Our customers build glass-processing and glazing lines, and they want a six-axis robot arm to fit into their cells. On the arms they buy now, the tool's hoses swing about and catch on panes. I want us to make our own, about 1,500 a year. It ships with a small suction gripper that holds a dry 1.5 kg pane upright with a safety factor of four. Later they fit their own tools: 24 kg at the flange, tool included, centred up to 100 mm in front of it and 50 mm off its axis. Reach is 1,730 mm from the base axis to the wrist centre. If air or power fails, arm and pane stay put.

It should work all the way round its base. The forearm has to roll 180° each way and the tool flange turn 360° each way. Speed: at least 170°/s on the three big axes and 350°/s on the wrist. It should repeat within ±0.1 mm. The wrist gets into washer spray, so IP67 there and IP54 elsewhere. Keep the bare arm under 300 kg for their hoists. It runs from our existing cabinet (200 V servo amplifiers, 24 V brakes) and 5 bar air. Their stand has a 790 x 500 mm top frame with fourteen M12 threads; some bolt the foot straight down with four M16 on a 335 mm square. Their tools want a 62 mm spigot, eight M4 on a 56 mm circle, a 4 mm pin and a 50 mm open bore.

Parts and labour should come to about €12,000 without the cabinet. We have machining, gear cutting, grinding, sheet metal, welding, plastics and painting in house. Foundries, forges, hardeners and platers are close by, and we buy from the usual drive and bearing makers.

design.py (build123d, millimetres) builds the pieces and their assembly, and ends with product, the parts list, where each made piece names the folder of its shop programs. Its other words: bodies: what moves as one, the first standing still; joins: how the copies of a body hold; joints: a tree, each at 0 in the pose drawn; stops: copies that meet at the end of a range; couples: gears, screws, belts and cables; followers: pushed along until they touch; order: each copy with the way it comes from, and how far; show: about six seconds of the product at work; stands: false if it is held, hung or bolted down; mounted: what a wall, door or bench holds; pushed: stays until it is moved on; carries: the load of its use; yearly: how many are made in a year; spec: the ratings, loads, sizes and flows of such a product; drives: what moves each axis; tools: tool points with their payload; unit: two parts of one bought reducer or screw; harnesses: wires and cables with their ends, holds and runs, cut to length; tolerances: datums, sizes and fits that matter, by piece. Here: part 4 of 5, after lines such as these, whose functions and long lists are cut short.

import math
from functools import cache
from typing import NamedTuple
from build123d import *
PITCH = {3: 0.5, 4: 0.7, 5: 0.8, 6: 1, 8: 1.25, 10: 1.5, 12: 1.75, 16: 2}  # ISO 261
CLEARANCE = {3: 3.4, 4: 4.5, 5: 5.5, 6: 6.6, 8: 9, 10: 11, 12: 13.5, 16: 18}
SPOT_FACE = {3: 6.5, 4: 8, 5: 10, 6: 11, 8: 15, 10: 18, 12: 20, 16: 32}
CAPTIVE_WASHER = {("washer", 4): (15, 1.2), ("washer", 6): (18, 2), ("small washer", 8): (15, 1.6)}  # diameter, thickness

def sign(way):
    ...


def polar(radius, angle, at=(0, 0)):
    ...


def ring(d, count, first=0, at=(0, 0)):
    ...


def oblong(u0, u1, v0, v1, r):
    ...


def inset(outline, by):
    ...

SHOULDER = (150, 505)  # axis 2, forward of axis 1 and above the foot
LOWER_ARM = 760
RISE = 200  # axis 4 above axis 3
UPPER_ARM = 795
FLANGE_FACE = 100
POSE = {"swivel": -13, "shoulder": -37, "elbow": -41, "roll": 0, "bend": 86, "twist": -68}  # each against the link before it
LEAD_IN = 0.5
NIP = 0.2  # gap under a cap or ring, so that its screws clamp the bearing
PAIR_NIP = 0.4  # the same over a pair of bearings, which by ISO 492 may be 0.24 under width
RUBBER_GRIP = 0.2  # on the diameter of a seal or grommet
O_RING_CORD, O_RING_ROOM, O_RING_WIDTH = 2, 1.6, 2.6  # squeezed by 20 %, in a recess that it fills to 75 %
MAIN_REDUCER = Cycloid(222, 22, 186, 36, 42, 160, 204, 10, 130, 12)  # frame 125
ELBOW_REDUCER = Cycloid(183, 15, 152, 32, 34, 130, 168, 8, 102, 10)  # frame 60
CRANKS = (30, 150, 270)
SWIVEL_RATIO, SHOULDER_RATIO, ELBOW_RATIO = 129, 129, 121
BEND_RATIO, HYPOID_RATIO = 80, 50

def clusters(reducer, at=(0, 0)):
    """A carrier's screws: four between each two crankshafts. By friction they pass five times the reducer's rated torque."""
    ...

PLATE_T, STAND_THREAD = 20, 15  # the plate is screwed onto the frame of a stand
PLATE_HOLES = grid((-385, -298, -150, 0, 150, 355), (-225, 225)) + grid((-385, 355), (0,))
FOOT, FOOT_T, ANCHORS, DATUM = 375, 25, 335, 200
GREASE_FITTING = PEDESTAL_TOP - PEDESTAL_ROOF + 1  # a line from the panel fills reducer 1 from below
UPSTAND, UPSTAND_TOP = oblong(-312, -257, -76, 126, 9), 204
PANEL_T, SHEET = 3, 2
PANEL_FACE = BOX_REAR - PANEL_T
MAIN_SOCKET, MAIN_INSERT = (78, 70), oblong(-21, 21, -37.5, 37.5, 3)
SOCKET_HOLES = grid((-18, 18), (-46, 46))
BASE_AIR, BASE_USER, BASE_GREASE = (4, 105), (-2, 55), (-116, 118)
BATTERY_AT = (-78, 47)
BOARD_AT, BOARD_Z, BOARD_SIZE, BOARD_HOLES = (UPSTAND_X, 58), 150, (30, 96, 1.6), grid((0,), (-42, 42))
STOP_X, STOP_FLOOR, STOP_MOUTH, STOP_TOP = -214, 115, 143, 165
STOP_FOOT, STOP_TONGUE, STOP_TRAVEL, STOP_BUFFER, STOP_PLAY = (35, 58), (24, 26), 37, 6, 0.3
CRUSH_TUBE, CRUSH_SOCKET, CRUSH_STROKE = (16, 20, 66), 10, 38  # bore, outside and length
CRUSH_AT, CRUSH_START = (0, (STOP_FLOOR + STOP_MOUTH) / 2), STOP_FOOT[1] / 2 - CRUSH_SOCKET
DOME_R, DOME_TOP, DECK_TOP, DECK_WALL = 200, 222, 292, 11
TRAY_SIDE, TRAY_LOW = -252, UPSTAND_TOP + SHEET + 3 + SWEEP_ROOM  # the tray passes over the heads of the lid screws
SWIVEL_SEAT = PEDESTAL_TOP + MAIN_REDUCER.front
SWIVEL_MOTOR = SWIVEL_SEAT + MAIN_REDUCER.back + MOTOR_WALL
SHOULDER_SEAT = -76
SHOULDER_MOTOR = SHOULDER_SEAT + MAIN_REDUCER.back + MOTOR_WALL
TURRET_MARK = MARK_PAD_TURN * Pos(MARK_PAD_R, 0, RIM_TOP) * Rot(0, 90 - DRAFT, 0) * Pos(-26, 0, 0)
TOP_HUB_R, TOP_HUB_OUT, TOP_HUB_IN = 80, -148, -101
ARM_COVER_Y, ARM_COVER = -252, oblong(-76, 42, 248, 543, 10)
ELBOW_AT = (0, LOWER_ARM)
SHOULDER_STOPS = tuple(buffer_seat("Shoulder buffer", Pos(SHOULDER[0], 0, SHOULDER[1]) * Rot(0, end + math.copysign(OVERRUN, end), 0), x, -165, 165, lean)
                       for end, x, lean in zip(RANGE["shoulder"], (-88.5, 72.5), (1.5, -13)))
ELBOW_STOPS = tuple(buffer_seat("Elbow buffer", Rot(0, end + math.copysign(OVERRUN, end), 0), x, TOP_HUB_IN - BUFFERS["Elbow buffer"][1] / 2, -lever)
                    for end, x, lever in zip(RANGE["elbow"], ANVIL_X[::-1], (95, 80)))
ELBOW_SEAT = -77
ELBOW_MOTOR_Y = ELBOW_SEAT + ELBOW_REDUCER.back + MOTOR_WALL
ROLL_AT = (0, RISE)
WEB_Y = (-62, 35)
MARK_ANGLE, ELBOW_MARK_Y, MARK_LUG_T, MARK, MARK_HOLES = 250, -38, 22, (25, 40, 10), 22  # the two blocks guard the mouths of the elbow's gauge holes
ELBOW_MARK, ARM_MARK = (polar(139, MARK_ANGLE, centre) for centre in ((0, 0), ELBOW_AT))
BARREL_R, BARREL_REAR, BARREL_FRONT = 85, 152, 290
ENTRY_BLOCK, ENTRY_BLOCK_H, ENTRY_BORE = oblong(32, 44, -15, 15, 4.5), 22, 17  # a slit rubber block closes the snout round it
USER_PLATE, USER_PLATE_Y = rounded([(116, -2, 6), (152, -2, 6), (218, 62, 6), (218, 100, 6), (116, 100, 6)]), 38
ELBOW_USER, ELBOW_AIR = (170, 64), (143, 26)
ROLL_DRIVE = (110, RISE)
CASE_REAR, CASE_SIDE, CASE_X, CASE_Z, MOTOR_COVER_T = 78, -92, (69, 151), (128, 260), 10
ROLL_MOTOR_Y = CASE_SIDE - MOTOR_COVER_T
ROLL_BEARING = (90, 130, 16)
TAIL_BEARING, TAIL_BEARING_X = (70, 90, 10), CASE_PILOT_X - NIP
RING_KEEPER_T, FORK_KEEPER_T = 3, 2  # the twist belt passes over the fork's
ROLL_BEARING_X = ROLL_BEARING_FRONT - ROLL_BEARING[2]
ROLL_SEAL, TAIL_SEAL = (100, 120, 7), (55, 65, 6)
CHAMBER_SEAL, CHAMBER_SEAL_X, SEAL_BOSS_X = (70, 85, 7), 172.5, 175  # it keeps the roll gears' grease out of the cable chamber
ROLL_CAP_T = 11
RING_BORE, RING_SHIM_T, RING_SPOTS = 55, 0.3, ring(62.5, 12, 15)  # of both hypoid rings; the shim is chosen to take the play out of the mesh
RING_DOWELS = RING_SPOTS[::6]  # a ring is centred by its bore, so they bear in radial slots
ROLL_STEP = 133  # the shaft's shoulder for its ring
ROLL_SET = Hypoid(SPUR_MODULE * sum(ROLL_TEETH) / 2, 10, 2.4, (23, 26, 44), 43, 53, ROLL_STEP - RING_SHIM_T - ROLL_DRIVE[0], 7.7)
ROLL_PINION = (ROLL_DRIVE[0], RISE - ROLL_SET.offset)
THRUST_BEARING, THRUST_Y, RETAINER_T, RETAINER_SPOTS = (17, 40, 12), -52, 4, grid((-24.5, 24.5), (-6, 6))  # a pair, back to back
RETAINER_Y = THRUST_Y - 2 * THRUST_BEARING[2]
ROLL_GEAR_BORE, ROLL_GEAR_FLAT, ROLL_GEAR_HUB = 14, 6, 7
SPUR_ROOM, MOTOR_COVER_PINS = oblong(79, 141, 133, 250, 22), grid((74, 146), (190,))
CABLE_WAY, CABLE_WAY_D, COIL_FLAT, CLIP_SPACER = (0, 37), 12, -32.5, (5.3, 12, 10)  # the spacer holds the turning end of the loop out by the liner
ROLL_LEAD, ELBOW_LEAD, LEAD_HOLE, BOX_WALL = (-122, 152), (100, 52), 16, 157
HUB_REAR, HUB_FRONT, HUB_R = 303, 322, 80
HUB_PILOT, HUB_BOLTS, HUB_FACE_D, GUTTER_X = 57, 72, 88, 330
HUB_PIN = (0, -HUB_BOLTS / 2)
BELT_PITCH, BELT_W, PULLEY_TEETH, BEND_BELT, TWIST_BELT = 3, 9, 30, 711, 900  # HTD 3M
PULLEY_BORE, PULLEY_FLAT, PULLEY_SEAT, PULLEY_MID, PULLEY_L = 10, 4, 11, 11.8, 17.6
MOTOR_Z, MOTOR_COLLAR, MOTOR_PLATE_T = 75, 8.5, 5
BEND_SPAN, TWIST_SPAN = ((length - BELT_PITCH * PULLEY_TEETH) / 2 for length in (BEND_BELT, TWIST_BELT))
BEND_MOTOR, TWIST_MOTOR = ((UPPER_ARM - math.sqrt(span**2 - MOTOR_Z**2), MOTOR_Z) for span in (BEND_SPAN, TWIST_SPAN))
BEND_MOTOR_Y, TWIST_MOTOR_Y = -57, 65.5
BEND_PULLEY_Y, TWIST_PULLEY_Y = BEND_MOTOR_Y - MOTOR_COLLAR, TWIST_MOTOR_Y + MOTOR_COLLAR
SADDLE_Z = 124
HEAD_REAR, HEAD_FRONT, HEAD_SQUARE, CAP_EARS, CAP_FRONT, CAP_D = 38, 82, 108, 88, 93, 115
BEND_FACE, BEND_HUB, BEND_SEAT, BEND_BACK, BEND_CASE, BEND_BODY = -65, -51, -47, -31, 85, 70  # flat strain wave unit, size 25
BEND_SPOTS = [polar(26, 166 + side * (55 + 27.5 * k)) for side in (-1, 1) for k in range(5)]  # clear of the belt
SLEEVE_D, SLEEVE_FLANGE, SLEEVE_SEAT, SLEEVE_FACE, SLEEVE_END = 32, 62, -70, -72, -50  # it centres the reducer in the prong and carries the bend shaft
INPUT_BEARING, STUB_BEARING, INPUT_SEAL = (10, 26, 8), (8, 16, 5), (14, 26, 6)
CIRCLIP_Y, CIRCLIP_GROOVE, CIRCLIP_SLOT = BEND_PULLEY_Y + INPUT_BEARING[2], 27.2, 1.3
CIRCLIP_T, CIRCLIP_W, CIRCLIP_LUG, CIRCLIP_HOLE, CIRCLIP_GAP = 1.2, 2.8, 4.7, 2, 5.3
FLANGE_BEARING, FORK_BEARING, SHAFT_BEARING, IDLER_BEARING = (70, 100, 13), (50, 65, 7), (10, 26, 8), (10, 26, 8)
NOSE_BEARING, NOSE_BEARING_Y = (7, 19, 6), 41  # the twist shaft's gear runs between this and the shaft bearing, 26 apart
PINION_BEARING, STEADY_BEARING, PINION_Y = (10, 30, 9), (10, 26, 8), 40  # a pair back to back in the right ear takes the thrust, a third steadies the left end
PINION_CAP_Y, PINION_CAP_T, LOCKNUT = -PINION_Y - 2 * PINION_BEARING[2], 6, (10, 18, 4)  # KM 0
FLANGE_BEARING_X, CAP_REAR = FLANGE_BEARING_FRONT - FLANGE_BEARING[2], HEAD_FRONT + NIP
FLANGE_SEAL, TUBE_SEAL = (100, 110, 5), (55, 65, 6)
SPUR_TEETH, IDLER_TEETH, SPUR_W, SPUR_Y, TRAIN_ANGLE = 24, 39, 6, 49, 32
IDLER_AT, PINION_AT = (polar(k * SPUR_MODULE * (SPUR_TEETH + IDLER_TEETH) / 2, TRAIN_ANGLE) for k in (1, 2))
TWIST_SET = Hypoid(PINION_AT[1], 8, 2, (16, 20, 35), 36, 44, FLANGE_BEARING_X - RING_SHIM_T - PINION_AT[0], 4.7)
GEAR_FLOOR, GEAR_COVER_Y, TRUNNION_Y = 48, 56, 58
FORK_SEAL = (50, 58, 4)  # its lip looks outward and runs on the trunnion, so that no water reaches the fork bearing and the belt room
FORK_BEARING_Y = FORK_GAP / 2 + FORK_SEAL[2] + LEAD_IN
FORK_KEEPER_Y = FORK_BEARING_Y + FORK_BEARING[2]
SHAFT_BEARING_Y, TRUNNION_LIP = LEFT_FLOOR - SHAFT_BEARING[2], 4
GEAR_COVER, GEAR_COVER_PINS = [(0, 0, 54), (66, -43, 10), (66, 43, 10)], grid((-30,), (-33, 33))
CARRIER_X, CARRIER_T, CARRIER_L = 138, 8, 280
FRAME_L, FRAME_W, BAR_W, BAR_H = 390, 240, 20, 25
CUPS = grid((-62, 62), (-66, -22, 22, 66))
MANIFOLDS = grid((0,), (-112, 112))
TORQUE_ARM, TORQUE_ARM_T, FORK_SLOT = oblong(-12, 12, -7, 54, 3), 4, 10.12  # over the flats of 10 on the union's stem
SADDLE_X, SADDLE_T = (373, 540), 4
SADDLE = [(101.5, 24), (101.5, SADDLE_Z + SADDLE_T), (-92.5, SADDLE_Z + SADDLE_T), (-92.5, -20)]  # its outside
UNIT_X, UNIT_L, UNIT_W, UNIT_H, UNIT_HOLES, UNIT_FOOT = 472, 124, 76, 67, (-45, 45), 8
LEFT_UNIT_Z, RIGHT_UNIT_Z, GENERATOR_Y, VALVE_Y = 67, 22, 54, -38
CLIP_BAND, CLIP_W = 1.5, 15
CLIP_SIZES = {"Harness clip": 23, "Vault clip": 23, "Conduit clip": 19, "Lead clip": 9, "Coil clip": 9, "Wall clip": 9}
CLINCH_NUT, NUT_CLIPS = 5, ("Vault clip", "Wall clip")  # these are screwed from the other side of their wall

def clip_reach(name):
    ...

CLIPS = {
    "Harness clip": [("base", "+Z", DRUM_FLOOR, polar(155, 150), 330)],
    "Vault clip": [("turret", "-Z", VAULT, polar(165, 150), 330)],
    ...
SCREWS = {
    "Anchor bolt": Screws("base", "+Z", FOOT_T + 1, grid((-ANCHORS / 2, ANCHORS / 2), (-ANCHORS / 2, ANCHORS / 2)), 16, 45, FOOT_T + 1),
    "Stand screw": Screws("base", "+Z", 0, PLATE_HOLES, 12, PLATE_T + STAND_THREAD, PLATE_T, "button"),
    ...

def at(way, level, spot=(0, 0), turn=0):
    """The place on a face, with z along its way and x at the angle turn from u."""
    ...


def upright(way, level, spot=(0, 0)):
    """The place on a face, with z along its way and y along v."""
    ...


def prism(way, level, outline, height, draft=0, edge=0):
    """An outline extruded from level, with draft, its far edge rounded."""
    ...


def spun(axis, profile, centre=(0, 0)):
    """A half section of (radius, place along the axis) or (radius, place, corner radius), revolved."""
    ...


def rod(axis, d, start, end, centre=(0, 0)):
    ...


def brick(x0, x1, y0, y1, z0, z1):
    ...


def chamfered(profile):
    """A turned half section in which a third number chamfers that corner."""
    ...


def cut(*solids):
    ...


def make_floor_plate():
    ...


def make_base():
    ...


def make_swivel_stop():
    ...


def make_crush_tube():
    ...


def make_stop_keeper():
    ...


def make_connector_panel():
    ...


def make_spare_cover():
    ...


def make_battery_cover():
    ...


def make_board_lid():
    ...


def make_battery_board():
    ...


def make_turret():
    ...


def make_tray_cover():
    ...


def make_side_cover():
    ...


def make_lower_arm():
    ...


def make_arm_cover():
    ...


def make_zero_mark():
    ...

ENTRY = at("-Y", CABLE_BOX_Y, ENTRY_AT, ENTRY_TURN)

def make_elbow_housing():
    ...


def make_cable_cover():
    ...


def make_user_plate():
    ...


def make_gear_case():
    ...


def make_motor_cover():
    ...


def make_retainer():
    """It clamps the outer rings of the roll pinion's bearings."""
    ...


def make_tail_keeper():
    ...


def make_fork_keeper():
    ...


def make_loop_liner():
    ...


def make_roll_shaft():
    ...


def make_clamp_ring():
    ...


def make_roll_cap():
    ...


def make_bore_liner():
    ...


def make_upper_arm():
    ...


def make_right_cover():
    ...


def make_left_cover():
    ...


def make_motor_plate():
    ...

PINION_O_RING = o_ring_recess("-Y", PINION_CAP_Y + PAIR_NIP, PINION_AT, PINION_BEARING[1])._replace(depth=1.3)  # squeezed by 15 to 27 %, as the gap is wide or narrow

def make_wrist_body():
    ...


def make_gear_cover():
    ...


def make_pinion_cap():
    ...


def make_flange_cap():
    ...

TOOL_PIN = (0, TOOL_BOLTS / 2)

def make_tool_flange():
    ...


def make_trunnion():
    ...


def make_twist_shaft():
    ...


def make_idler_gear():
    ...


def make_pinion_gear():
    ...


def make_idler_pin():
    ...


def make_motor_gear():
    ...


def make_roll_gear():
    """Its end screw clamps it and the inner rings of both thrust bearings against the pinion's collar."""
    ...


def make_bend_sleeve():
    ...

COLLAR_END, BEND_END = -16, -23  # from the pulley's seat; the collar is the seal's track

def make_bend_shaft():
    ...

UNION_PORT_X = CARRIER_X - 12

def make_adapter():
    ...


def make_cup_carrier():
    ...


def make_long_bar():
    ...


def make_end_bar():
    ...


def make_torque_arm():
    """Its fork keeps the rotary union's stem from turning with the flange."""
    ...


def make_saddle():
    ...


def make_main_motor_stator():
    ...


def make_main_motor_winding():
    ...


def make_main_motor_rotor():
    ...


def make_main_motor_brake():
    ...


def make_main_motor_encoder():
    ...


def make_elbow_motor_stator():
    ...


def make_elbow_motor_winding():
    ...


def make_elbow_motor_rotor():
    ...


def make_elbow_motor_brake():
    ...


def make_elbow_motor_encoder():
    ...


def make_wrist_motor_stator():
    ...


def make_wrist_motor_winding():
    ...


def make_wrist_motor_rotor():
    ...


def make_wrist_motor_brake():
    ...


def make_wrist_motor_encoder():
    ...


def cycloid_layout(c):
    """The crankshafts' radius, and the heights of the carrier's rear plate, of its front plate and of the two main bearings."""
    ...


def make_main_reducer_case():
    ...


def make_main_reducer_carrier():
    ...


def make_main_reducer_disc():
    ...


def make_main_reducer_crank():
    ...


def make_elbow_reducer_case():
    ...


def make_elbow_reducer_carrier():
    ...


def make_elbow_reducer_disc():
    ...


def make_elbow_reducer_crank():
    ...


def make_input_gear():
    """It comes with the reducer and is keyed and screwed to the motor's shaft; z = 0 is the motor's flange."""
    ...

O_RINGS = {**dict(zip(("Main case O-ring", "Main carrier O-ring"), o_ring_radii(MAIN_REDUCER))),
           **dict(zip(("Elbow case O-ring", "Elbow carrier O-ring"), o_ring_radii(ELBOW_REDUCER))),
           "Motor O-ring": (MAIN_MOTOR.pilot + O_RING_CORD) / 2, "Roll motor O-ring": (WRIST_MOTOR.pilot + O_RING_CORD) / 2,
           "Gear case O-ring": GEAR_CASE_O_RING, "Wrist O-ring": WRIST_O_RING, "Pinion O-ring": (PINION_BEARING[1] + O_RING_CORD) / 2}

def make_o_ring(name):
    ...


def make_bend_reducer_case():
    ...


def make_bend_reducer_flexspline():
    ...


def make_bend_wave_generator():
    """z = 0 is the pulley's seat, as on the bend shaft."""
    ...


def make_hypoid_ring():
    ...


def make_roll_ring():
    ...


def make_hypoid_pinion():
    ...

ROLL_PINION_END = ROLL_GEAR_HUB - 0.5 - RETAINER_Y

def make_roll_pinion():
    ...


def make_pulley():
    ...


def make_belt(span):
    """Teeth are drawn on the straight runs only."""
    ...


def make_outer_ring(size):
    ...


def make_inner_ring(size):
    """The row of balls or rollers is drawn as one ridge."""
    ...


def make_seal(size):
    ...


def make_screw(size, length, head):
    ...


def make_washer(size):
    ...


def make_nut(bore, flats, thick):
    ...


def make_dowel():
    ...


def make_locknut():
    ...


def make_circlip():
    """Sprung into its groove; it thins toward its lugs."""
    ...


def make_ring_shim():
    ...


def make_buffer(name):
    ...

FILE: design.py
def make_swivel_buffer():
    """Its stem is pushed into the end of a crush tube."""
    stem, head = (CRUSH_TUBE[0] + RUBBER_GRIP) / 2, CRUSH_TUBE[1] / 2
    return spun("Z", chamfered([(0, -6), (stem, -6, 1), (stem, 0), (head, 0), (head, STOP_BUFFER, 1.5), (0, STOP_BUFFER)]))


def make_grommet(hole, bore, length):
    r = (hole + RUBBER_GRIP) / 2
    return spun("Z", chamfered([(bore / 2, -length), (r, -length, 0.5), (r, 0), (0.6 * hole, 0), (0.6 * hole, 2, 0.5), (bore / 2, 2)]))


def make_entry_grommet():
    """It opens at its slit to go round the conduit, and the cover squeezes it shut."""
    with BuildPart() as grommet:
        add(prism("+Z", 0, inset(ENTRY_BLOCK, -RUBBER_GRIP / 2), ENTRY_BLOCK_H + RUBBER_GRIP))
        cut(rod("X", ENTRY_BORE, 0, 60, (0, ENTRY_BLOCK_H / 2)), brick(0, 60, -0.05, 0.05, 0, ENTRY_BLOCK_H / 2))
    return grommet.part


def make_clip(name):
    """A lined P-clip; the bundle runs along y over the origin, the screw lies on +x."""
    r = CLIP_SIZES[name] / 2
    with BuildPart() as clip:
        add([rod("Y", 2 * (r + CLIP_BAND), -CLIP_W / 2, CLIP_W / 2, (0, r + CLIP_BAND)),
             brick(0, clip_reach(name) + 6, -CLIP_W / 2, CLIP_W / 2, 0, 2 * CLIP_BAND)])
        cut(rod("Y", 2 * r, -CLIP_W, CLIP_W, (0, r + CLIP_BAND)), rod("Z", CLEARANCE[5], 0, 3, (clip_reach(name), 0)))
        if name in NUT_CLIPS:
            add(Pos(clip_reach(name), 0, 2 * CLIP_BAND) * make_nut(5, 8, CLINCH_NUT))
    return clip.part


# ---------------------------------------------------------------- bought: connectors and air parts; z = 0 is the face that they sit on
PLUG_END, GLAND, AIR_BRANCHES = 112, (0, 10), (-4.5, 5.5)
PORT_D, PORT_PITCH = 16.662, 1.337  # ISO 7-1 Rc 3/8


def latch_pegs():
    """The pegs over which the plug's sprung lever snaps."""
    return [rod("X", 5, -21.6, 21.6, (y, 10)) for y in (-22, 22)]


def make_main_socket():
    with BuildPart() as socket:
        add([prism("+Z", 0, oblong(-28, 28, -52, 52, 6), 4), prism("+Z", -18, MAIN_INSERT, 34), *latch_pegs()])
        cut(*[rod("Z", CLEARANCE[4], 0, 4, spot) for spot in SOCKET_HOLES])
    return socket.part

def make_main_plug():
    with BuildPart() as plug:
        add(prism("+Z", 4, oblong(-28, 28, -41, 41, 6), 60, 2, 4))
        cut(prism("+Z", 4, MAIN_INSERT, 12), *latch_pegs())
        add([prism(way, 26 * sign(way), [(-28, 16, 4), (22, 12, 6), (30, 44, 4)], 4) for way in ("+X", "-X")])  # locking lever
        with BuildSketch(Plane.XY.offset(64), Plane.XY.offset(84)), Locations(GLAND):
            RegularPolygon(18, 6, major_radius=False, rotation=30)
        extrude(amount=14)
        add(prism("+Z", 64, [(*GLAND, 17)], PLUG_END - 64, edge=3))
    return plug.part


def make_user_socket():
    """Shell size 20, with its cap."""
    with BuildPart() as socket:
        add([prism("+Z", 0, oblong(-19, 19, -19, 19, 4), 3), rod("Z", 29, -14, 10), prism("+Z", 8, [(0, 0, 16.5)], 16, edge=2)])
        cut(*[rod("Z", CLEARANCE[3], 0, 3, spot) for spot in ring(41, 4, 45)])
    return socket.part


def make_air_inlet():
    """A bulkhead with an open Rc 3/8 port for the shop's air outside, and two push-in fittings inside."""
    with BuildPart() as inlet:
        add([make_nut(PORT_D, 24, 9), rod("Z", 20, -10, 0), rod("Z", 18.5, -18, -10)])
        cut(rod("Z", 15, -6, 0), *[rod("Z", bore, -18, 0, (x, 0)) for x, bore in zip(AIR_BRANCHES, (4, 2.5))])
    return inlet.part


def make_air_outlet():
    """A bulkhead with a push-in fitting inside, and outside the user's Rc 3/8 port, which is plugged."""
    with BuildPart() as outlet:
        add([make_nut(4, 24, 9), rod("Z", 20, -10, 0), rod("Z", 13, -18, 12)])
        cut(rod("Z", 4, -18, 6))
    return outlet.part


def make_grease_nipple():
    with BuildPart() as nipple:
        add([make_nut(2, 12, 4), spun("Z", [(1, -16), (4, -16), (4, 4), (2.3, 4), (2.3, 6), (3.25, 7), (2.3, 9), (1, 9)])])  # DIN 71412 head
    return nipple.part


def make_grease_fitting():
    with BuildPart() as fitting:
        add([make_nut(4, 14, 8), spun("Z", [(2, -10), (5, -10), (5, 8), (6, 8), (6, 16), (2, 16)])])
    return fitting.part


def make_battery_pack():
    with BuildPart() as pack:
        add(prism("+Z", 0, oblong(-30, 30, -16, 16, 4), 24, edge=3))
        cut(*[rod("Z", 3, 0, 8, spot) for spot in ring(44, 2)])
    return pack.part


def make_vacuum_unit(rear=0):
    """The body of a valve box, generator or regulator; its ports lie on the +x end."""
    with BuildPart() as unit:
        add(prism("+X", rear - UNIT_L / 2, oblong(-UNIT_W / 2, UNIT_W / 2, 0, UNIT_H, 3), UNIT_L - rear))
        for x in UNIT_HOLES:
            cut(rod("Z", CLEARANCE[4], 0, UNIT_FOOT, (x, 0)), rod("Z", SPOT_FACE[4], UNIT_FOOT, UNIT_H, (x, 0)))
        add([rod("X", 11, 0, UNIT_L / 2 + 4, (y, UNIT_H / 2)) for y in (-24, 24)] + [rod("X", 11, UNIT_L / 2 - 1, UNIT_L / 2 + 4, (0, UNIT_H / 2))])
    return unit.part


SWITCH_PORTS = [(y, UNIT_H / 2 + 20) for y in (12, -12)]


def make_valve_box():
    with BuildPart() as box:
        add([make_vacuum_unit(), *[rod("X", 11, UNIT_L / 2 - 1, UNIT_L / 2 + 4, spot) for spot in SWITCH_PORTS]])
    return box.part


REGULATOR_HEAD = 8


def make_regulator_head():
    return prism("+X", -UNIT_L / 2, oblong(-UNIT_W / 2, UNIT_W / 2, 0, UNIT_H, 3), REGULATOR_HEAD)


def make_unit_filter():
    x = -UNIT_L / 2
    return spun("X", [(0, x - 10), (9, x - 10), (10, x - 7), (19, x - 7), (20, x - 12), (25, x - 12, 2), (25, x), (0, x)], (0, UNIT_H / 2))


def make_union_body():
    """The two-way rotary union, in the flange's frame."""
    with BuildPart() as body:
        add([rod("X", 30, CARRIER_X - 26, CARRIER_X), rod("X", 10, CARRIER_X, CARRIER_X + 7), rod("Z", 10, -19, 19, (UNION_PORT_X, 0))])
        cut(rod("X", 12.06, CARRIER_X - 26, CARRIER_X - 4), rod("X", 18, CARRIER_X - 22, CARRIER_X - 18))
    return body.part


STEM_END, STEM_PORTS = 21, {"left": 6, "right": -6}


def make_union_stem():
    with BuildPart() as stem:
        add([rod("X", 12, HEAD_REAR + 2, CARRIER_X - 5), rod("X", 17.9, CARRIER_X - 21.95, CARRIER_X - 18.05), brick(STEM_END, HEAD_REAR + 2, -5, 5, -6, 6),
             prism("+X", STEM_END, oblong(-11, 11, -6, 6, 5), 12)])
    return stem.part


def make_manifold():
    with BuildPart() as block:
        add([prism("+Z", 0, oblong(-26, 26, -12, 12, 4), 4), prism("+Z", 0, oblong(-14, 14, -12, 12, 3), 34, edge=2)])
        cut(*[rod("Z", CLEARANCE[4], 0, 4, spot) for spot in ring(40, 2)])
    return block.part


def make_cup_elbow():
    with BuildPart() as elbow:
        add([rod("Z", 5, -3.5, 0), prism("+Z", 0, [(0, 0, 5)], 17, edge=2), rod("X", 9, 0, 17, (0, 10.5))])
        cut(rod("Z", 2, -3.5, 11), rod("X", 2.5, -1, 17, (0, 10.5)))
    return elbow.part


CUP_H = 42


def make_suction_cup():
    return spun("Z", [(1, -4), (2.5, -4), (2.5, 0), (5, 0), (5, 6), (3, 6), (3, CUP_H - 12), (6, CUP_H - 12), (6, CUP_H - 6), (10, CUP_H - 1), (10, CUP_H),
                      (8.5, CUP_H), (4, CUP_H - 3), (1, CUP_H - 3)])


# ---------------------------------------------------------------- the links in the pose
BASE = Pos(0, 0, STAND_THREAD + PLATE_T) * Rot(0, 0, 180)
TURRET = BASE * Rot(0, 0, POSE["swivel"])
ARM = TURRET * Pos(SHOULDER[0], 0, SHOULDER[1]) * Rot(0, POSE["shoulder"], 0)
ELBOW = ARM * Pos(0, 0, LOWER_ARM) * Rot(0, -POSE["elbow"], 0)
UPPER = ELBOW * Pos(0, 0, RISE) * Rot(POSE["roll"], 0, 0)
FORK = UPPER * Pos(UPPER_ARM, 0, 0)
WRIST = FORK * Rot(0, POSE["bend"], 0)
FLANGE = WRIST * Rot(POSE["twist"], 0, 0)
FRAMES = {"base": BASE, "turret": TURRET, "lower arm": ARM, "elbow": ELBOW, "upper arm": UPPER, "wrist": WRIST, "flange": FLANGE,
          "swivel rotor": TURRET, "shoulder rotor": TURRET, "elbow rotor": ELBOW, "roll rotor": ELBOW, "roll pinion": ELBOW, "bend rotor": UPPER,
          "bend input": FORK,
          "twist rotor": UPPER, "twist input": WRIST, "twist idler": WRIST, "twist pinion": WRIST}
MAIN_MOTORS = [TURRET * at("-Z", SWIVEL_MOTOR, turn=135), TURRET * at("-Y", SHOULDER_MOTOR, SHOULDER, 180)]
ELBOW_DRIVE = ELBOW * at("-Y", ELBOW_MOTOR_Y, turn=180)
ROLL_INPUT = ELBOW * at("-Y", 0, ROLL_PINION)
WRIST_MOTORS = [ELBOW * at("+Y", ROLL_MOTOR_Y, ROLL_DRIVE, -90), UPPER * at("-Y", BEND_MOTOR_Y, BEND_MOTOR, 180), UPPER * at("+Y", TWIST_MOTOR_Y, TWIST_MOTOR, 180)]
MAIN_CASES = [TURRET * upright("-Z", SWIVEL_SEAT), TURRET * upright("-Y", SHOULDER_SEAT, SHOULDER)]
MAIN_CARRIERS = [BASE * upright("-Z", SWIVEL_SEAT), ARM * upright("-Y", SHOULDER_SEAT)]
ELBOW_CASE, ELBOW_CARRIER = ELBOW * upright("-Y", ELBOW_SEAT), ARM * upright("-Y", ELBOW_SEAT, ELBOW_AT)
IN_RECESS = Pos(0, 0, O_RING_ROOM / 2)
BEND_INPUT = FORK * at("-Y", BEND_PULLEY_Y)
PULLEYS = [WRIST_MOTORS[1] * Pos(0, 0, MOTOR_COLLAR), BEND_INPUT, WRIST_MOTORS[2] * Pos(0, 0, MOTOR_COLLAR), WRIST * at("+Y", TWIST_PULLEY_Y, turn=TRAIN_ANGLE)]
TWIST_INPUT = WRIST * at("+Y", SHAFT_BEARING_Y)
TWIST_PINION = WRIST * at("+Y", 0, PINION_AT) * Rot(0, 0, HYPOID_RATIO * POSE["twist"])
PINION_BEARINGS = [WRIST * at("-Y", -PINION_Y - k * PINION_BEARING[2], PINION_AT) for k in (0, 1)]
THRUST_BEARINGS = [ROLL_INPUT * Pos(0, 0, k * THRUST_BEARING[2] - THRUST_Y) for k in (0, 1)]
RING_SHIMS = [UPPER * at("+X", ROLL_STEP - RING_SHIM_T), FLANGE * at("+X", FLANGE_BEARING_X - RING_SHIM_T)]
SWIVEL_STOP = BASE * Pos(STOP_X, 0, 0)
CRUSH_TUBES = [SWIVEL_STOP * at(way, sign(way) * CRUSH_START, CRUSH_AT) for way in ("-Y", "+Y")]
IDLER = WRIST * at("+Y", GEAR_FLOOR, IDLER_AT)
DOWELS = [*[WRIST * at("+Y", GEAR_COVER_Y - 6, spot) for spot in GEAR_COVER_PINS], *[ELBOW * at("+Y", CASE_SIDE - 6, spot) for spot in MOTOR_COVER_PINS],
          FLANGE * at("+X", FLANGE_FACE - 6, TOOL_PIN), *[FLANGE * at("+X", FLANGE_BEARING_X + NIP - 6, spot) for spot in RING_DOWELS],
          UPPER * at("+X", HUB_REAR - 6, HUB_PIN), *[UPPER * at("+X", ROLL_STEP - 6, spot) for spot in RING_DOWELS]]
SOCKET = BASE * upright("-X", PANEL_FACE, MAIN_SOCKET)
USER_SOCKETS = [BASE * at("-X", PANEL_FACE, BASE_USER), ELBOW * at("+Y", USER_PLATE_Y + PANEL_T, ELBOW_USER)]
AIR_PORTS = [BASE * at("-X", PANEL_FACE, BASE_AIR), ELBOW * at("+Y", USER_PLATE_Y + PANEL_T, ELBOW_AIR)]
GROMMETS = {"Box grommet": (ELBOW * at("-X", BOX_WALL, ROLL_LEAD), LEAD_HOLE, 7, 8), "Web grommet": (ELBOW * at("+Y", WEB_Y[1], ELBOW_LEAD), LEAD_HOLE, 8, 8),
            "Hub grommet": (UPPER * at("+X", GUTTER_X, CABLE_WAY), CABLE_WAY_D, 9.5, 16)}
ZERO_MARKS = [ARM * at("+Y", TOP_HUB_IN, ARM_MARK), ELBOW * at("+Y", ELBOW_MARK_Y, ELBOW_MARK, MARK_ANGLE), TURRET * TURRET_MARK]
GREASE_ENDS = [BASE * at("-X", PANEL_FACE, BASE_GREASE), BASE * at("-Z", GREASE_FITTING)]
BATTERY = BASE * at("+X", PANEL_FACE, BATTERY_AT)
GENERATOR, VALVE_BOX = (UPPER * at("+Z", SADDLE_Z + SADDLE_T, (UNIT_X, y)) for y in (GENERATOR_Y, VALVE_Y))
REGULATORS = [UPPER * at("+Y", SADDLE[0][0], (UNIT_X, LEFT_UNIT_Z)), UPPER * at("-Y", SADDLE[-1][0], (UNIT_X, RIGHT_UNIT_Z))]
MANIFOLD_PLACES = [FLANGE * at("-X", CARRIER_X, spot) for spot in MANIFOLDS]
CUP_ELBOWS = [FLANGE * at("-X", CARRIER_X, (y, z), math.degrees(math.atan2(z, y / 2))) for y, z in CUPS]


def screws(name):
    s = SCREWS[name]
    return [FRAMES[s.link] * place * at(s.way, s.level, spot) * make_screw(s.size, s.length, s.head) for place in s.places for spot in s.spots]


def each(places, piece):
    return [place * piece for place in places]


def clip_places(name):
    return [FRAMES[link] * at(*place) for link, *place in CLIPS[name]]


def disc_places(c, carriers):
    _, rear, front, _ = cycloid_layout(c)
    return [place * Pos(0, 0, z + 0.5) for place in carriers for z in (rear, (rear + front) / 2)]


def crank_places(c, carriers):
    return [place * Pos(*polar(cycloid_layout(c)[0], a)) for place in carriers for a in CRANKS]


if __name__ == "__main__":
    assembly = Compound(children=[
        BASE * Pos(0, 0, -PLATE_T) * make_floor_plate(),  # Floor plate-1
        BASE * make_base(),  # Base-1
        BASE * at("+X", PANEL_FACE) * make_connector_panel(),  # Connector panel-1
        BASE * at("+X", PANEL_FACE - SHEET) * make_spare_cover(),  # Spare cover-1
        BASE * at("+X", PANEL_FACE - SHEET) * make_battery_cover(),  # Battery cover-1
        BASE * at("+Z", UPSTAND_TOP) * make_board_lid(),  # Board lid-1
        BASE * at("+Z", BOARD_Z, BOARD_AT) * make_battery_board(),  # Battery board-1
        BATTERY * make_battery_pack(),  # Battery pack-1
        TURRET * make_turret(),  # Turret-1
        TURRET * at("+Z", DECK_TOP) * make_tray_cover(),  # Tray cover-1
        TURRET * at("-Y", TRAY_SIDE) * make_side_cover(),  # Side cover-1
        SWIVEL_STOP * make_swivel_stop(),  # Swivel stop-1
        BASE * at("+Z", STOP_MOUTH) * make_stop_keeper(),  # Stop keeper-1
        *each(CRUSH_TUBES, make_crush_tube()),  # Crush tube
        *each([place * Pos(0, 0, CRUSH_TUBE[2]) for place in CRUSH_TUBES], make_swivel_buffer()),  # Swivel buffer
        ARM * make_lower_arm(),  # Lower arm-1
        ARM * at("-Y", ARM_COVER_Y) * make_arm_cover(),  # Arm cover-1
        *each([TURRET * place for place in SHOULDER_STOPS], make_buffer("Shoulder buffer")),  # Shoulder buffer
        *each([ELBOW * place for place in ELBOW_STOPS], make_buffer("Elbow buffer")),  # Elbow buffer
        *each(ZERO_MARKS, make_zero_mark()),  # Zero mark
        ELBOW * make_elbow_housing(),  # Elbow housing-1
        ELBOW * make_cable_cover(),  # Cable cover-1
        ELBOW * at("-Y", USER_PLATE_Y + PANEL_T) * make_user_plate(),  # User plate-1
        ELBOW * make_gear_case(),  # Gear case-1
        ELBOW * make_motor_cover(),  # Motor cover-1
        ROLL_INPUT * Pos(0, 0, -RETAINER_Y) * make_retainer(),  # Retainer-1
        ROLL_INPUT * Pos(0, 0, ROLL_GEAR_HUB - RETAINER_Y) * make_roll_gear(),  # Roll gear-1
        WRIST_MOTORS[0] * Pos(0, 0, MOTOR_COLLAR) * make_motor_gear(),  # Motor gear-1
        *each(RING_SHIMS, make_ring_shim()),  # Ring shim
        ELBOW * at("+X", TAIL_BEARING_X - RING_KEEPER_T) * make_tail_keeper(),  # Tail keeper-1
        UPPER * at("-Y", FORK_KEEPER_Y + FORK_KEEPER_T) * make_fork_keeper(),  # Fork keeper-1
        ELBOW * make_loop_liner(),  # Loop liner-1
        ELBOW * make_bore_liner(),  # Bore liner-1
        ELBOW * make_roll_cap(),  # Roll cap-1
        UPPER * make_roll_shaft(),  # Roll shaft-1
        UPPER * at("+X", ROLL_BEARING_X - 5) * make_clamp_ring(),  # Clamp ring-1
        UPPER * make_upper_arm(),  # Upper arm-1
        UPPER * make_right_cover(),  # Right cover-1
        UPPER * make_left_cover(),  # Left cover-1
        *each(WRIST_MOTORS[1:], make_motor_plate()),  # Motor plate
        BEND_INPUT * make_bend_shaft(),  # Bend shaft-1
        FORK * make_bend_sleeve(),  # Bend sleeve-1
        WRIST * make_wrist_body(),  # Wrist body-1
        WRIST * make_gear_cover(),  # Gear cover-1
        WRIST * make_pinion_cap(),  # Pinion cap-1
        WRIST * make_trunnion(),  # Trunnion-1
        WRIST * make_flange_cap(),  # Flange cap-1
        WRIST * at("+Y", SPUR_Y, turn=TRAIN_ANGLE) * make_twist_shaft(),  # Twist shaft-1
        WRIST * at("+Y", SPUR_Y, IDLER_AT, TRAIN_ANGLE) * make_idler_gear(),  # Idler gear-1
        IDLER * make_idler_pin(),  # Idler pin-1
        WRIST * at("+Y", SPUR_Y, PINION_AT, TRAIN_ANGLE + 180 / SPUR_TEETH) * make_pinion_gear(),  # Pinion gear-1
        FLANGE * make_tool_flange(),  # Tool flange-1
        *each(MAIN_MOTORS, make_main_motor_stator()),  # Main motor stator
        *each(MAIN_MOTORS, make_main_motor_winding()),  # Main motor winding
        *each(MAIN_MOTORS, make_main_motor_rotor()),  # Main motor rotor
        *each(MAIN_MOTORS, make_main_motor_brake()),  # Main motor brake
        *each(MAIN_MOTORS, make_main_motor_encoder()),  # Main motor encoder
        ELBOW_DRIVE * make_elbow_motor_stator(),  # Elbow motor stator-1
        ELBOW_DRIVE * make_elbow_motor_winding(),  # Elbow motor winding-1
        ELBOW_DRIVE * make_elbow_motor_rotor(),  # Elbow motor rotor-1
        ELBOW_DRIVE * make_elbow_motor_brake(),  # Elbow motor brake-1
        ELBOW_DRIVE * make_elbow_motor_encoder(),  # Elbow motor encoder-1
        *each(WRIST_MOTORS, make_wrist_motor_stator()),  # Wrist motor stator
        *each(WRIST_MOTORS, make_wrist_motor_winding()),  # Wrist motor winding
        *each(WRIST_MOTORS, make_wrist_motor_rotor()),  # Wrist motor rotor
        *each(WRIST_MOTORS, make_wrist_motor_brake()),  # Wrist motor brake
        *each(WRIST_MOTORS, make_wrist_motor_encoder()),  # Wrist motor encoder
        *each(MAIN_CASES, make_main_reducer_case()),  # Main reducer case
        *each(MAIN_CARRIERS, make_main_reducer_carrier()),  # Main reducer carrier
        *each(disc_places(MAIN_REDUCER, MAIN_CARRIERS), make_main_reducer_disc()),  # Main reducer disc
        *each(crank_places(MAIN_REDUCER, MAIN_CARRIERS), make_main_reducer_crank()),  # Main reducer crank
        *each(MAIN_MOTORS, make_input_gear()),  # Main input gear
        ELBOW_CASE * make_elbow_reducer_case(),  # Elbow reducer case-1
        ELBOW_CARRIER * make_elbow_reducer_carrier(),  # Elbow reducer carrier-1
        *each(disc_places(ELBOW_REDUCER, [ELBOW_CARRIER]), make_elbow_reducer_disc()),  # Elbow reducer disc
        *each(crank_places(ELBOW_REDUCER, [ELBOW_CARRIER]), make_elbow_reducer_crank()),  # Elbow reducer crank
        ELBOW_DRIVE * make_input_gear(),  # Elbow input gear-1
        *each([place * IN_RECESS for place in MAIN_CASES], make_o_ring("Main case O-ring")),  # Main case O-ring
        *each([place * Pos(0, 0, MAIN_REDUCER.front - O_RING_ROOM / 2) for place in MAIN_CARRIERS], make_o_ring("Main carrier O-ring")),  # Main carrier O-ring
        ELBOW_CASE * IN_RECESS * make_o_ring("Elbow case O-ring"),  # Elbow case O-ring-1
        ELBOW_CARRIER * Pos(0, 0, ELBOW_REDUCER.front - O_RING_ROOM / 2) * make_o_ring("Elbow carrier O-ring"),  # Elbow carrier O-ring-1
        *each([place * IN_RECESS for place in (*MAIN_MOTORS, ELBOW_DRIVE)], make_o_ring("Motor O-ring")),  # Motor O-ring
        WRIST_MOTORS[0] * IN_RECESS * make_o_ring("Roll motor O-ring"),  # Roll motor O-ring-1
        ELBOW * at("+X", BARREL_REAR, ROLL_AT) * IN_RECESS * make_o_ring("Gear case O-ring"),  # Gear case O-ring-1
        WRIST * at("-X", CAP_REAR) * IN_RECESS * make_o_ring("Wrist O-ring"),  # Wrist O-ring-1
        WRIST * at("+Y", PINION_CAP_Y + (PAIR_NIP + PINION_O_RING.depth) / 2, PINION_AT) * make_o_ring("Pinion O-ring"),  # Pinion O-ring-1
        ROLL_INPUT * make_roll_pinion(),  # Roll pinion-1
        UPPER * Pos(ROLL_PINION[0], 0, 0) * Rot(180, 0, 0) * make_roll_ring(),  # Roll ring-1
        WRIST * make_bend_reducer_case(),  # Bend reducer case-1
        FORK * make_bend_reducer_flexspline(),  # Bend reducer flexspline-1
        BEND_INPUT * make_bend_wave_generator(),  # Bend wave generator-1
        FLANGE * Pos(PINION_AT[0], 0, 0) * make_hypoid_ring(),  # Hypoid ring-1
        TWIST_PINION * make_hypoid_pinion(),  # Hypoid pinion-1
        *each(PULLEYS, make_pulley()),  # Pulley
        FORK * at("-Y", BEND_PULLEY_Y, turn=180 - math.degrees(math.asin(MOTOR_Z / BEND_SPAN))) * make_belt(BEND_SPAN),  # Bend belt-1
        FORK * at("+Y", TWIST_PULLEY_Y, turn=180 - math.degrees(math.asin(MOTOR_Z / TWIST_SPAN))) * make_belt(TWIST_SPAN),  # Twist belt-1
        UPPER * at("+X", ROLL_BEARING_X) * make_outer_ring(ROLL_BEARING),  # Roll bearing outer-1
        UPPER * at("+X", ROLL_BEARING_X) * make_inner_ring(ROLL_BEARING),  # Roll bearing inner-1
        UPPER * at("+X", TAIL_BEARING_X) * make_outer_ring(TAIL_BEARING),  # Tail bearing outer-1
        UPPER * at("+X", TAIL_BEARING_X) * make_inner_ring(TAIL_BEARING),  # Tail bearing inner-1
        WRIST * at("+X", FLANGE_BEARING_X) * make_outer_ring(FLANGE_BEARING),  # Flange bearing outer-1
        WRIST * at("+X", FLANGE_BEARING_X) * make_inner_ring(FLANGE_BEARING),  # Flange bearing inner-1
        FORK * at("+Y", FORK_BEARING_Y) * make_outer_ring(FORK_BEARING),  # Fork bearing outer-1
        FORK * at("+Y", FORK_BEARING_Y) * make_inner_ring(FORK_BEARING),  # Fork bearing inner-1
        TWIST_INPUT * make_outer_ring(SHAFT_BEARING),  # Shaft bearing outer-1
        TWIST_INPUT * make_inner_ring(SHAFT_BEARING),  # Shaft bearing inner-1
        WRIST * at("+Y", NOSE_BEARING_Y) * make_outer_ring(NOSE_BEARING),  # Nose bearing outer-1
        WRIST * at("+Y", NOSE_BEARING_Y) * make_inner_ring(NOSE_BEARING),  # Nose bearing inner-1
        *each(PINION_BEARINGS, make_outer_ring(PINION_BEARING)),  # Pinion bearing outer
        *each(PINION_BEARINGS, make_inner_ring(PINION_BEARING)),  # Pinion bearing inner
        WRIST * at("-Y", PINION_CAP_Y, PINION_AT) * make_locknut(),  # Pinion nut-1
        TWIST_PINION * Pos(0, 0, PINION_Y) * make_outer_ring(STEADY_BEARING),  # Steady bearing outer-1
        TWIST_PINION * Pos(0, 0, PINION_Y) * make_inner_ring(STEADY_BEARING),  # Steady bearing inner-1
        *each(THRUST_BEARINGS, make_outer_ring(THRUST_BEARING)),  # Thrust bearing outer
        *each(THRUST_BEARINGS, make_inner_ring(THRUST_BEARING)),  # Thrust bearing inner
        FORK * at("+Y", BEND_PULLEY_Y) * make_outer_ring(INPUT_BEARING),  # Input bearing outer-1
        FORK * at("+Y", BEND_PULLEY_Y) * make_inner_ring(INPUT_BEARING),  # Input bearing inner-1
        FORK * at("+Y", CIRCLIP_Y) * make_circlip(),  # Input circlip-1
        FORK * at("-Y", BEND_BACK) * make_outer_ring(STUB_BEARING),  # Stub bearing outer-1
        FORK * at("-Y", BEND_BACK) * make_inner_ring(STUB_BEARING),  # Stub bearing inner-1
        IDLER * make_outer_ring(IDLER_BEARING),  # Idler bearing outer-1
        IDLER * make_inner_ring(IDLER_BEARING),  # Idler bearing inner-1
        UPPER * at("-X", BARREL_FRONT + ROLL_CAP_T) * make_seal(ROLL_SEAL),  # Roll seal-1
        UPPER * at("+X", CASE_REAR) * make_seal(TAIL_SEAL),  # Tail seal-1
        UPPER * at("-X", CHAMBER_SEAL_X) * make_seal(CHAMBER_SEAL),  # Chamber seal-1
        WRIST * at("-X", CAP_FRONT) * make_seal(FLANGE_SEAL),  # Flange seal-1
        WRIST * at("+X", HEAD_REAR + 2) * make_seal(TUBE_SEAL),  # Tube seal-1
        FORK * at("+Y", SLEEVE_END - INPUT_SEAL[2]) * make_seal(INPUT_SEAL),  # Bend seal-1
        WRIST * at("-Y", SHAFT_BEARING_Y - 1) * make_seal(INPUT_SEAL),  # Twist seal-1
        FORK * at("-Y", FORK_BEARING_Y - LEAD_IN) * make_seal(FORK_SEAL),  # Fork seal-1
        *each(DOWELS, make_dowel()),  # Dowel
        *each([BASE * at("+Z", FOOT_T - 2, spot) for spot in SCREWS["Anchor bolt"].spots], make_washer((17, 30, 3))),  # Anchor washer
        SOCKET * make_main_socket(),  # Main socket-1
        SOCKET * make_main_plug(),  # Main plug-1
        *each(USER_SOCKETS, make_user_socket()),  # User socket
        *each([SOCKET * Pos(*spot, -PANEL_T - 3.2) for spot in SOCKET_HOLES], make_nut(4, 7, 3.2)),  # Socket nut
        GREASE_ENDS[0] * make_grease_nipple(),  # Grease nipple-1
        GREASE_ENDS[0] * Pos(0, 0, -PANEL_T - 4) * make_nut(8, 12, 4),  # Grease nipple nut-1
        GREASE_ENDS[1] * make_grease_fitting(),  # Grease fitting-1
        AIR_PORTS[0] * make_air_inlet(),  # Air inlet-1
        AIR_PORTS[1] * make_air_outlet(),  # Air outlet-1
        *each([place * Pos(0, 0, -PANEL_T - 4) for place in AIR_PORTS], make_nut(20, 24, 4)),  # Air port nut
        *each(clip_places("Harness clip"), make_clip("Harness clip")),  # Harness clip
        *each(clip_places("Vault clip"), make_clip("Vault clip")),  # Vault clip
        *each(clip_places("Coil clip"), make_clip("Coil clip")),  # Coil clip
        UPPER * at("-Y", COIL_FLAT, SCREWS["Coil clip screw"].spots[0]) * make_washer(CLIP_SPACER),  # Clip spacer-1
        *each(clip_places("Wall clip"), make_clip("Wall clip")),  # Wall clip
        *each(clip_places("Conduit clip"), make_clip("Conduit clip")),  # Conduit clip
        *each(clip_places("Lead clip"), make_clip("Lead clip")),  # Lead clip
        GROMMETS["Box grommet"][0] * make_grommet(*GROMMETS["Box grommet"][1:]),  # Box grommet-1
        GROMMETS["Web grommet"][0] * make_grommet(*GROMMETS["Web grommet"][1:]),  # Web grommet-1
        ELBOW * ENTRY * make_entry_grommet(),  # Entry grommet-1
        GROMMETS["Hub grommet"][0] * make_grommet(*GROMMETS["Hub grommet"][1:]),  # Hub grommet-1
        UPPER * make_saddle(),  # Saddle-1
        VALVE_BOX * make_valve_box(),  # Valve box-1
        GENERATOR * make_vacuum_unit(),  # Generator body-1
        GENERATOR * make_unit_filter(),  # Generator silencer-1
        *each(REGULATORS, make_vacuum_unit(REGULATOR_HEAD)),  # Regulator body
        *each(REGULATORS, make_regulator_head()),  # Regulator head
        *each(REGULATORS, make_unit_filter()),  # Regulator filter
        FLANGE * make_adapter(),  # Adapter-1
        FLANGE * at("+X", CARRIER_X) * make_cup_carrier(),  # Cup carrier-1
        *each([FLANGE * Pos(CARRIER_X + CARRIER_T + BAR_H / 2, side * (FRAME_W - BAR_W) / 2, 0) for side in (-1, 1)], make_long_bar()),  # Long bar
        *each([FLANGE * Rot(turn, 0, 0) * Pos(CARRIER_X + CARRIER_T + BAR_H / 2, 0, (FRAME_L - BAR_W) / 2) for turn in (0, 180)], make_end_bar()),  # End bar
        FLANGE * make_union_body(),  # Union body-1
        WRIST * make_union_stem(),  # Union stem-1
        WRIST * at("+X", HEAD_REAR - TORQUE_ARM_T) * make_torque_arm(),  # Torque arm-1
        *each(MANIFOLD_PLACES, make_manifold()),  # Manifold
        *each(CUP_ELBOWS, make_cup_elbow()),  # Cup elbow
        *each([FLANGE * at("+X", CARRIER_X + CARRIER_T, spot) for spot in CUPS], make_suction_cup()),  # Suction cup
        *screws("Anchor bolt"),  # Anchor bolt
        *screws("Stand screw"),  # Stand screw
        *screws("Keeper screw"),  # Keeper screw
        *screws("Swivel carrier screw"),  # Swivel carrier screw
        *screws("Panel screw"),  # Panel screw
        *screws("Socket screw"),  # Socket screw
        *screws("Base user screw"),  # Base user screw
        *screws("Spare cover screw"),  # Spare cover screw
        *screws("Battery cover screw"),  # Battery cover screw
        *screws("Battery screw"),  # Battery screw
        *screws("Board screw"),  # Board screw
        *screws("Lid screw"),  # Lid screw
        *screws("Earth screw"),  # Earth screw
        *screws("Base clip screw"),  # Base clip screw
        *screws("Swivel case screw"),  # Swivel case screw
        *screws("Swivel motor screw"),  # Swivel motor screw
        *screws("Shoulder case screw"),  # Shoulder case screw
        *screws("Shoulder motor screw"),  # Shoulder motor screw
        *screws("Tray cover screw"),  # Tray cover screw
        *screws("Side cover screw"),  # Side cover screw
        *screws("Vault clip screw"),  # Vault clip screw
        *screws("Tray clip screw"),  # Tray clip screw
        *screws("Shoulder buffer screw"),  # Shoulder buffer screw
        *screws("Turret mark screw"),  # Turret mark screw
        *screws("Turret earth screw"),  # Turret earth screw
        *screws("Shoulder carrier screw"),  # Shoulder carrier screw
        *screws("Elbow carrier screw"),  # Elbow carrier screw
        *screws("Arm cover screw"),  # Arm cover screw
        *screws("Low clip screw"),  # Low clip screw
        *screws("Top clip screw"),  # Top clip screw
        *screws("Arm earth screw"),  # Arm earth screw
        *screws("Arm mark screw"),  # Arm mark screw

        *screws("Elbow mark screw"),  # Elbow mark screw
        *screws("Elbow case screw"),  # Elbow case screw
        *screws("Elbow buffer screw"),  # Elbow buffer screw
        *screws("Elbow earth screw"),  # Elbow earth screw
        *screws("Elbow motor screw"),  # Elbow motor screw
        *screws("Roll cap screw"),  # Roll cap screw
        *screws("Gear case screw"),  # Gear case screw
        *screws("Tail keeper screw"),  # Tail keeper screw
        *screws("Retainer screw"),  # Retainer screw
        *screws("Motor cover screw"),  # Motor cover screw
        *screws("Roll motor screw"),  # Roll motor screw
        *screws("Liner screw"),  # Liner screw
        *screws("Cable cover screw"),  # Cable cover screw
        *screws("Box clip screw"),  # Box clip screw
        *screws("Wall clip screw"),  # Wall clip screw
        *screws("Lug clip screw"),  # Lug clip screw
        *screws("User plate screw"),  # User plate screw
        *screws("Elbow user screw"),  # Elbow user screw
        *screws("Clamp ring screw"),  # Clamp ring screw
        *screws("Hub screw"),  # Hub screw
        *screws("Roll ring screw"),  # Roll ring screw
        *screws("Coil clip screw"),  # Coil clip screw
        *screws("Bay earth screw"),  # Bay earth screw
        *screws("Bend motor screw"),  # Bend motor screw
        *screws("Twist motor screw"),  # Twist motor screw
        *screws("Bend plate screw"),  # Bend plate screw
        *screws("Twist plate screw"),  # Twist plate screw
        *screws("Bend output screw"),  # Bend output screw
        *screws("Fork keeper screw"),  # Fork keeper screw
        *screws("Right cover screw"),  # Right cover screw
        *screws("Left cover screw"),  # Left cover screw
        *screws("Keel clip screw"),  # Keel clip screw
        *screws("Fork clip screw"),  # Fork clip screw
        *screws("Saddle screw"),  # Saddle screw
        *screws("Top unit screw"),  # Top unit screw
        *screws("Left unit screw"),  # Left unit screw
        *screws("Right unit screw"),  # Right unit screw
        *screws("Bend case screw"),  # Bend case screw
        *screws("Gear cover screw"),  # Gear cover screw
        *screws("Pinion cap screw"),  # Pinion cap screw
        *screws("Trunnion screw"),  # Trunnion screw
        *screws("Flange cap screw"),  # Flange cap screw
        *screws("Torque arm screw"),  # Torque arm screw
        *screws("Ring gear screw"),  # Ring gear screw
        *screws("Tool screw"),  # Tool screw
        *screws("Adapter screw"),  # Adapter screw
        *screws("Carrier screw"),  # Carrier screw
        *screws("Front bar screw"),  # Front bar screw
        *screws("Rear bar screw"),  # Rear bar screw
        *screws("Manifold screw"),  # Manifold screw
        *screws("Swivel gear screw"),  # Swivel gear screw
        *screws("Shoulder gear screw"),  # Shoulder gear screw
        *screws("Elbow gear screw"),  # Elbow gear screw
        *screws("Roll gear screw"),  # Roll gear screw
        *screws("Roll rotor screw"),  # Roll rotor screw
        *screws("Bend rotor screw"),  # Bend rotor screw
        *screws("Twist rotor screw"),  # Twist rotor screw
        *screws("Bend shaft screw"),  # Bend shaft screw
        *screws("Twist shaft screw"),  # Twist shaft screw
        *screws("Turret grease plug"),  # Turret grease plug
        *screws("Cheek grease plug"),  # Cheek grease plug
        *screws("Low hub grease plug"),  # Low hub grease plug
        *screws("Top hub grease plug"),  # Top hub grease plug
        *screws("Elbow grease plug"),  # Elbow grease plug
        *screws("Roll grease plug"),  # Roll grease plug
        *screws("Roll filler plug"),  # Roll filler plug
        *screws("Wrist grease plug"),  # Wrist grease plug
        *screws("Wrist filler plug"),  # Wrist filler plug
    ])


# ---------------------------------------------------------------- product
BLUE, BLACK = "#1f35b4 paint", "black paint"
MADE = {
    ("ductile iron", BLUE): ["Base", "Turret", "Lower arm"],
    ("aluminium A356", BLUE): ["Elbow housing", "Cable cover", "Gear case", "Upper arm", "Right cover", "Left cover", "Wrist body"],
    ("aluminium 6061-T6", BLUE): ["Roll cap", "Gear cover", "Motor cover"],
    ("aluminium 6061-T6", BLACK): ["Adapter", "Cup carrier", "Long bar", "End bar"],
    ("steel DC01", BLUE): ["Board lid", "Tray cover", "Side cover", "Arm cover", "User plate"],
    ("steel DC01", "#77704a paint"): ["Connector panel", "Spare cover", "Battery cover"],
    ("mild steel S235", BLACK): ["Saddle"],
    ("mild steel S235", "zinc steel"): ["Motor plate", "Clamp ring", "Zero mark", "Torque arm", "Crush tube"],
    ("steel C45", "zinc steel"): ["Retainer", "Pinion cap", "Tail keeper", "Fork keeper"],
    ("steel DC01", "steel"): ["Ring shim"],
    ("mild steel S235", "#6b6660 paint"): ["Floor plate"],
    ("steel C45", BLUE): ["Flange cap", "Stop keeper"],
    ("steel C45", "blackened steel"): ["Trunnion", "Bend shaft", "Idler pin", "Bend sleeve", "Swivel stop"],
    ("alloy steel 42CrMo4", "blackened steel"): ["Roll shaft", "Tool flange", "Motor gear", "Roll gear"],
    ("case-hardening steel 16MnCr5", "steel"): ["Twist shaft", "Idler gear", "Pinion gear"],
    ("acetal (POM)", "#1f35b4 plastic"): ["Bore liner"],
    ("acetal (POM)", "white plastic"): ["Loop liner"],
    ("FR4", "green plastic"): ["Battery board"]}


def threads(d, way, level, depth, spots=((0, 0),), male=False, pitch=None):
    """Threads of a bought piece that start at level on a face and go depth into it."""
    return [{"male": male, "d": d, "pitch": pitch or PITCH[d], "from": list(at(way, level, spot).position),
             "to": list((at(way, level, spot) * Pos(0, 0, -depth)).position)} for spot in spots]


def unit(bought, parts, material="steel"):
    """The pieces of one bought unit: name, finish, grams and threads."""
    return {name: {"bought": bought, "material": material, "finish": finish, "grams": grams, **({"threads": rest[0]} if rest else {})}
            for name, finish, grams, *rest in parts}


def motor_unit(name, bought, grams, shaft_thread):
    return unit(bought, [(f"{name} stator", BLACK, round(0.24 * grams)), (f"{name} winding", "copper", round(0.36 * grams)),
                         (f"{name} rotor", "steel", round(0.2 * grams), shaft_thread),
                         (f"{name} brake", BLACK, round(0.16 * grams)), (f"{name} encoder", "black plastic", round(0.04 * grams))])


def cycloid_unit(name, bought, c, grams):
    return unit(bought, [(f"{name} reducer case", "blackened steel", round(0.36 * grams)), (f"{name} reducer disc", "ground steel", round(0.09 * grams)),
                         (f"{name} reducer carrier", "steel", round(0.36 * grams), threads(c.out_screw, "+Z", c.front, 2 * c.out_screw - 2, clusters(c))),
                         (f"{name} reducer crank", "ground steel", round(0.03 * grams)), (f"{name} input gear", "steel", 90)])


def bearing_unit(name, bought, grams):
    return unit(bought, [(f"{name} outer", "ground steel", round(0.55 * grams, 1)), (f"{name} inner", "ground steel", round(0.45 * grams, 1))], "bearing steel")


def screw_piece(s):
    if s.head in ("cap", "button"):
        return {"bought": f"{'ISO4762' if s.head == 'cap' else 'ISO7380'} M{s.size}x{s.length}", "finish": "zinc steel" if s.size == 16 or s.spots is PLATE_HOLES else "blackened steel"}
    kind = "sealing screw plug with hexagon socket" if s.head == "plug" else f"socket cap screw with locking patch and captive {CAPTIVE_WASHER[s.head, s.size][0]} washer"
    return {"bought": f"{kind} M{s.size}x{s.length}", "material": "steel", "finish": "zinc steel", "threads": threads(s.size, "+Z", 0, s.length, male=True)}


SEALS = {"Roll seal": ROLL_SEAL, "Tail seal": TAIL_SEAL, "Flange seal": FLANGE_SEAL, "Tube seal": TUBE_SEAL, "Bend seal": INPUT_SEAL,
         "Chamber seal": CHAMBER_SEAL, "Twist seal": INPUT_SEAL, "Fork seal": FORK_SEAL}
SERVO = "AC servo motor 200 V {}, short shaft with oil seal, 24 V spring brake of {} N m, absolute encoder, sealed sockets"
PIECES = {
    **{name: {"folder": name.lower().replace(" ", "_"), "material": material, "finish": finish} for (material, finish), names in MADE.items()
       for name in names},
    **{name: screw_piece(s) for name, s in SCREWS.items()},
    **motor_unit("Main motor", SERVO.format("2 kW 11.5 N m 17 A, up to 4500 rpm, frame 130", 20), 9500, threads(6, "+Z", 20, 14)),
    **motor_unit("Elbow motor", SERVO.format("0.9 kW 5.4 N m 8 A, up to 4500 rpm, frame 130", 12), 7500, threads(6, "+Z", 20, 14)),
    **motor_unit("Wrist motor", SERVO.format("400 W 1.27 N m 2.8 A, up to 6500 rpm, frame 60", 1.5), 1600,
                 threads(4, "+Z", MOTOR_COLLAR + PULLEY_SEAT - 0.5, 10)),
    **cycloid_unit("Main", f"two-stage cycloidal reducer with main bearings, frame 125, {SHOULDER_RATIO} to 1, 1225 N m", MAIN_REDUCER, 13900),
    **cycloid_unit("Elbow", f"two-stage cycloidal reducer with main bearings, frame 60, {ELBOW_RATIO} to 1, 600 N m", ELBOW_REDUCER, 8900),
    **unit(f"strain wave reducer with crossed roller bearing, flat size 25, {BEND_RATIO} to 1, 60 N m", [
        ("Bend reducer case", "steel", 420), ("Bend reducer flexspline", "steel", 360, threads(5, "-Y", BEND_FACE, 11, BEND_SPOTS)),
        ("Bend wave generator", "steel", 160, threads(4, "+Z", BEND_END - 0.5, 11))]),
    **unit(f"high-ratio hypoid gear set, {HYPOID_RATIO} to 1, ring {2 * TWIST_SET.heel}, hardened and lapped as a pair", [
        ("Hypoid ring", "steel", 170), ("Hypoid pinion", "steel", 90, threads(LOCKNUT[0], "-Z", PINION_CAP_Y - LOCKNUT[2], 5, male=True, pitch=0.75))]),
    **unit(f"high-ratio hypoid gear set, {HYPOID_RATIO} to 1, ring {2 * ROLL_SET.heel}, hardened and lapped as a pair", [
        ("Roll ring", "steel", 450), ("Roll pinion", "steel", 110, threads(6, "+Z", ROLL_PINION_END, 14))]),
    **unit("self-locking bearing nut KM 0, M10x0.75", [("Pinion nut", "steel", 4, threads(LOCKNUT[0], "+Z", LOCKNUT[2], LOCKNUT[2], pitch=0.75))]),
    **unit(f"timing pulley HTD 3M, {PULLEY_TEETH} teeth, bore 10 with flat", [("Pulley", "aluminium", 15)], "aluminium"),
    **{name: {"bought": f"timing belt round-tooth 3 mm, {BELT_W} wide, endless, {length} long", "material": "rubber", "finish": "black rubber",
              "grams": length // 50, "flexible": True}
       for name, length in (("Bend belt", BEND_BELT), ("Twist belt", TWIST_BELT))},
    **bearing_unit("Roll bearing", "crossed roller bearing 90 x 130 x 16, sealed", 750),
    **bearing_unit("Flange bearing", "crossed roller bearing 70 x 100 x 13", 350),
    **bearing_unit("Tail bearing", "thin section bearing 70 x 90 x 10, radial, sealed, clearance C4", 135),
    **bearing_unit("Fork bearing", "thin section bearing 50 x 65 x 7, radial, sealed, clearance C4", 52),
    **bearing_unit("Shaft bearing", "ball bearing 10 x 26 x 8, sealed, C 4.55 kN", 19), **bearing_unit("Nose bearing", "ball bearing 7 x 19 x 6, C 2.34 kN, clearance C3", 8),
    **bearing_unit("Idler bearing", "ball bearing 10 x 26 x 8, C 4.55 kN, clearance C3", 19),
    **bearing_unit("Pinion bearing", "angular contact ball bearing 10 x 30 x 9, ground for pairing with light preload", 30),
    **bearing_unit("Thrust bearing", "angular contact ball bearing 17 x 40 x 12, ground for pairing with light preload", 64),
    **bearing_unit("Steady bearing", "ball bearing 10 x 26 x 8", 19), **bearing_unit("Input bearing", "ball bearing 10 x 26 x 8, sealed", 19),
    **bearing_unit("Stub bearing", "ball bearing 8 x 16 x 5, sealed, clearance C3", 4),
    **{name: {"bought": "rotary shaft seal {} x {} x {}, nbr".format(*size), "material": "rubber NBR", "finish": "black rubber"}
       for name, size in SEALS.items()},
    **{name: {"bought": f"ORING {2 * r - O_RING_CORD:g}x{O_RING_CORD}", "material": "rubber NBR", "finish": "black rubber"} for name, r in O_RINGS.items()},
    **{name: {"bought": f"push-in cable grommet, hole {hole}, bore {bore}", "material": "rubber CR", "finish": "black rubber"}
       for name, (_, hole, bore, _) in GROMMETS.items()},
    "Entry grommet": {"bought": f"slit cable entry grommet block, bore {ENTRY_BORE}", "material": "rubber CR", "finish": "black rubber"},
    "Input circlip": {"bought": f"bore circlip DIN 472 {INPUT_BEARING[1]} x {CIRCLIP_T}, groove {CIRCLIP_GROOVE} x {CIRCLIP_SLOT}", "material": "spring steel",
                      "finish": "blackened spring steel", "grams": 1.6, "flexible": True},
    "Clip spacer": {"bought": "plain spacer sleeve {} x {} x {}".format(*CLIP_SPACER), "material": "steel", "finish": "zinc steel"},
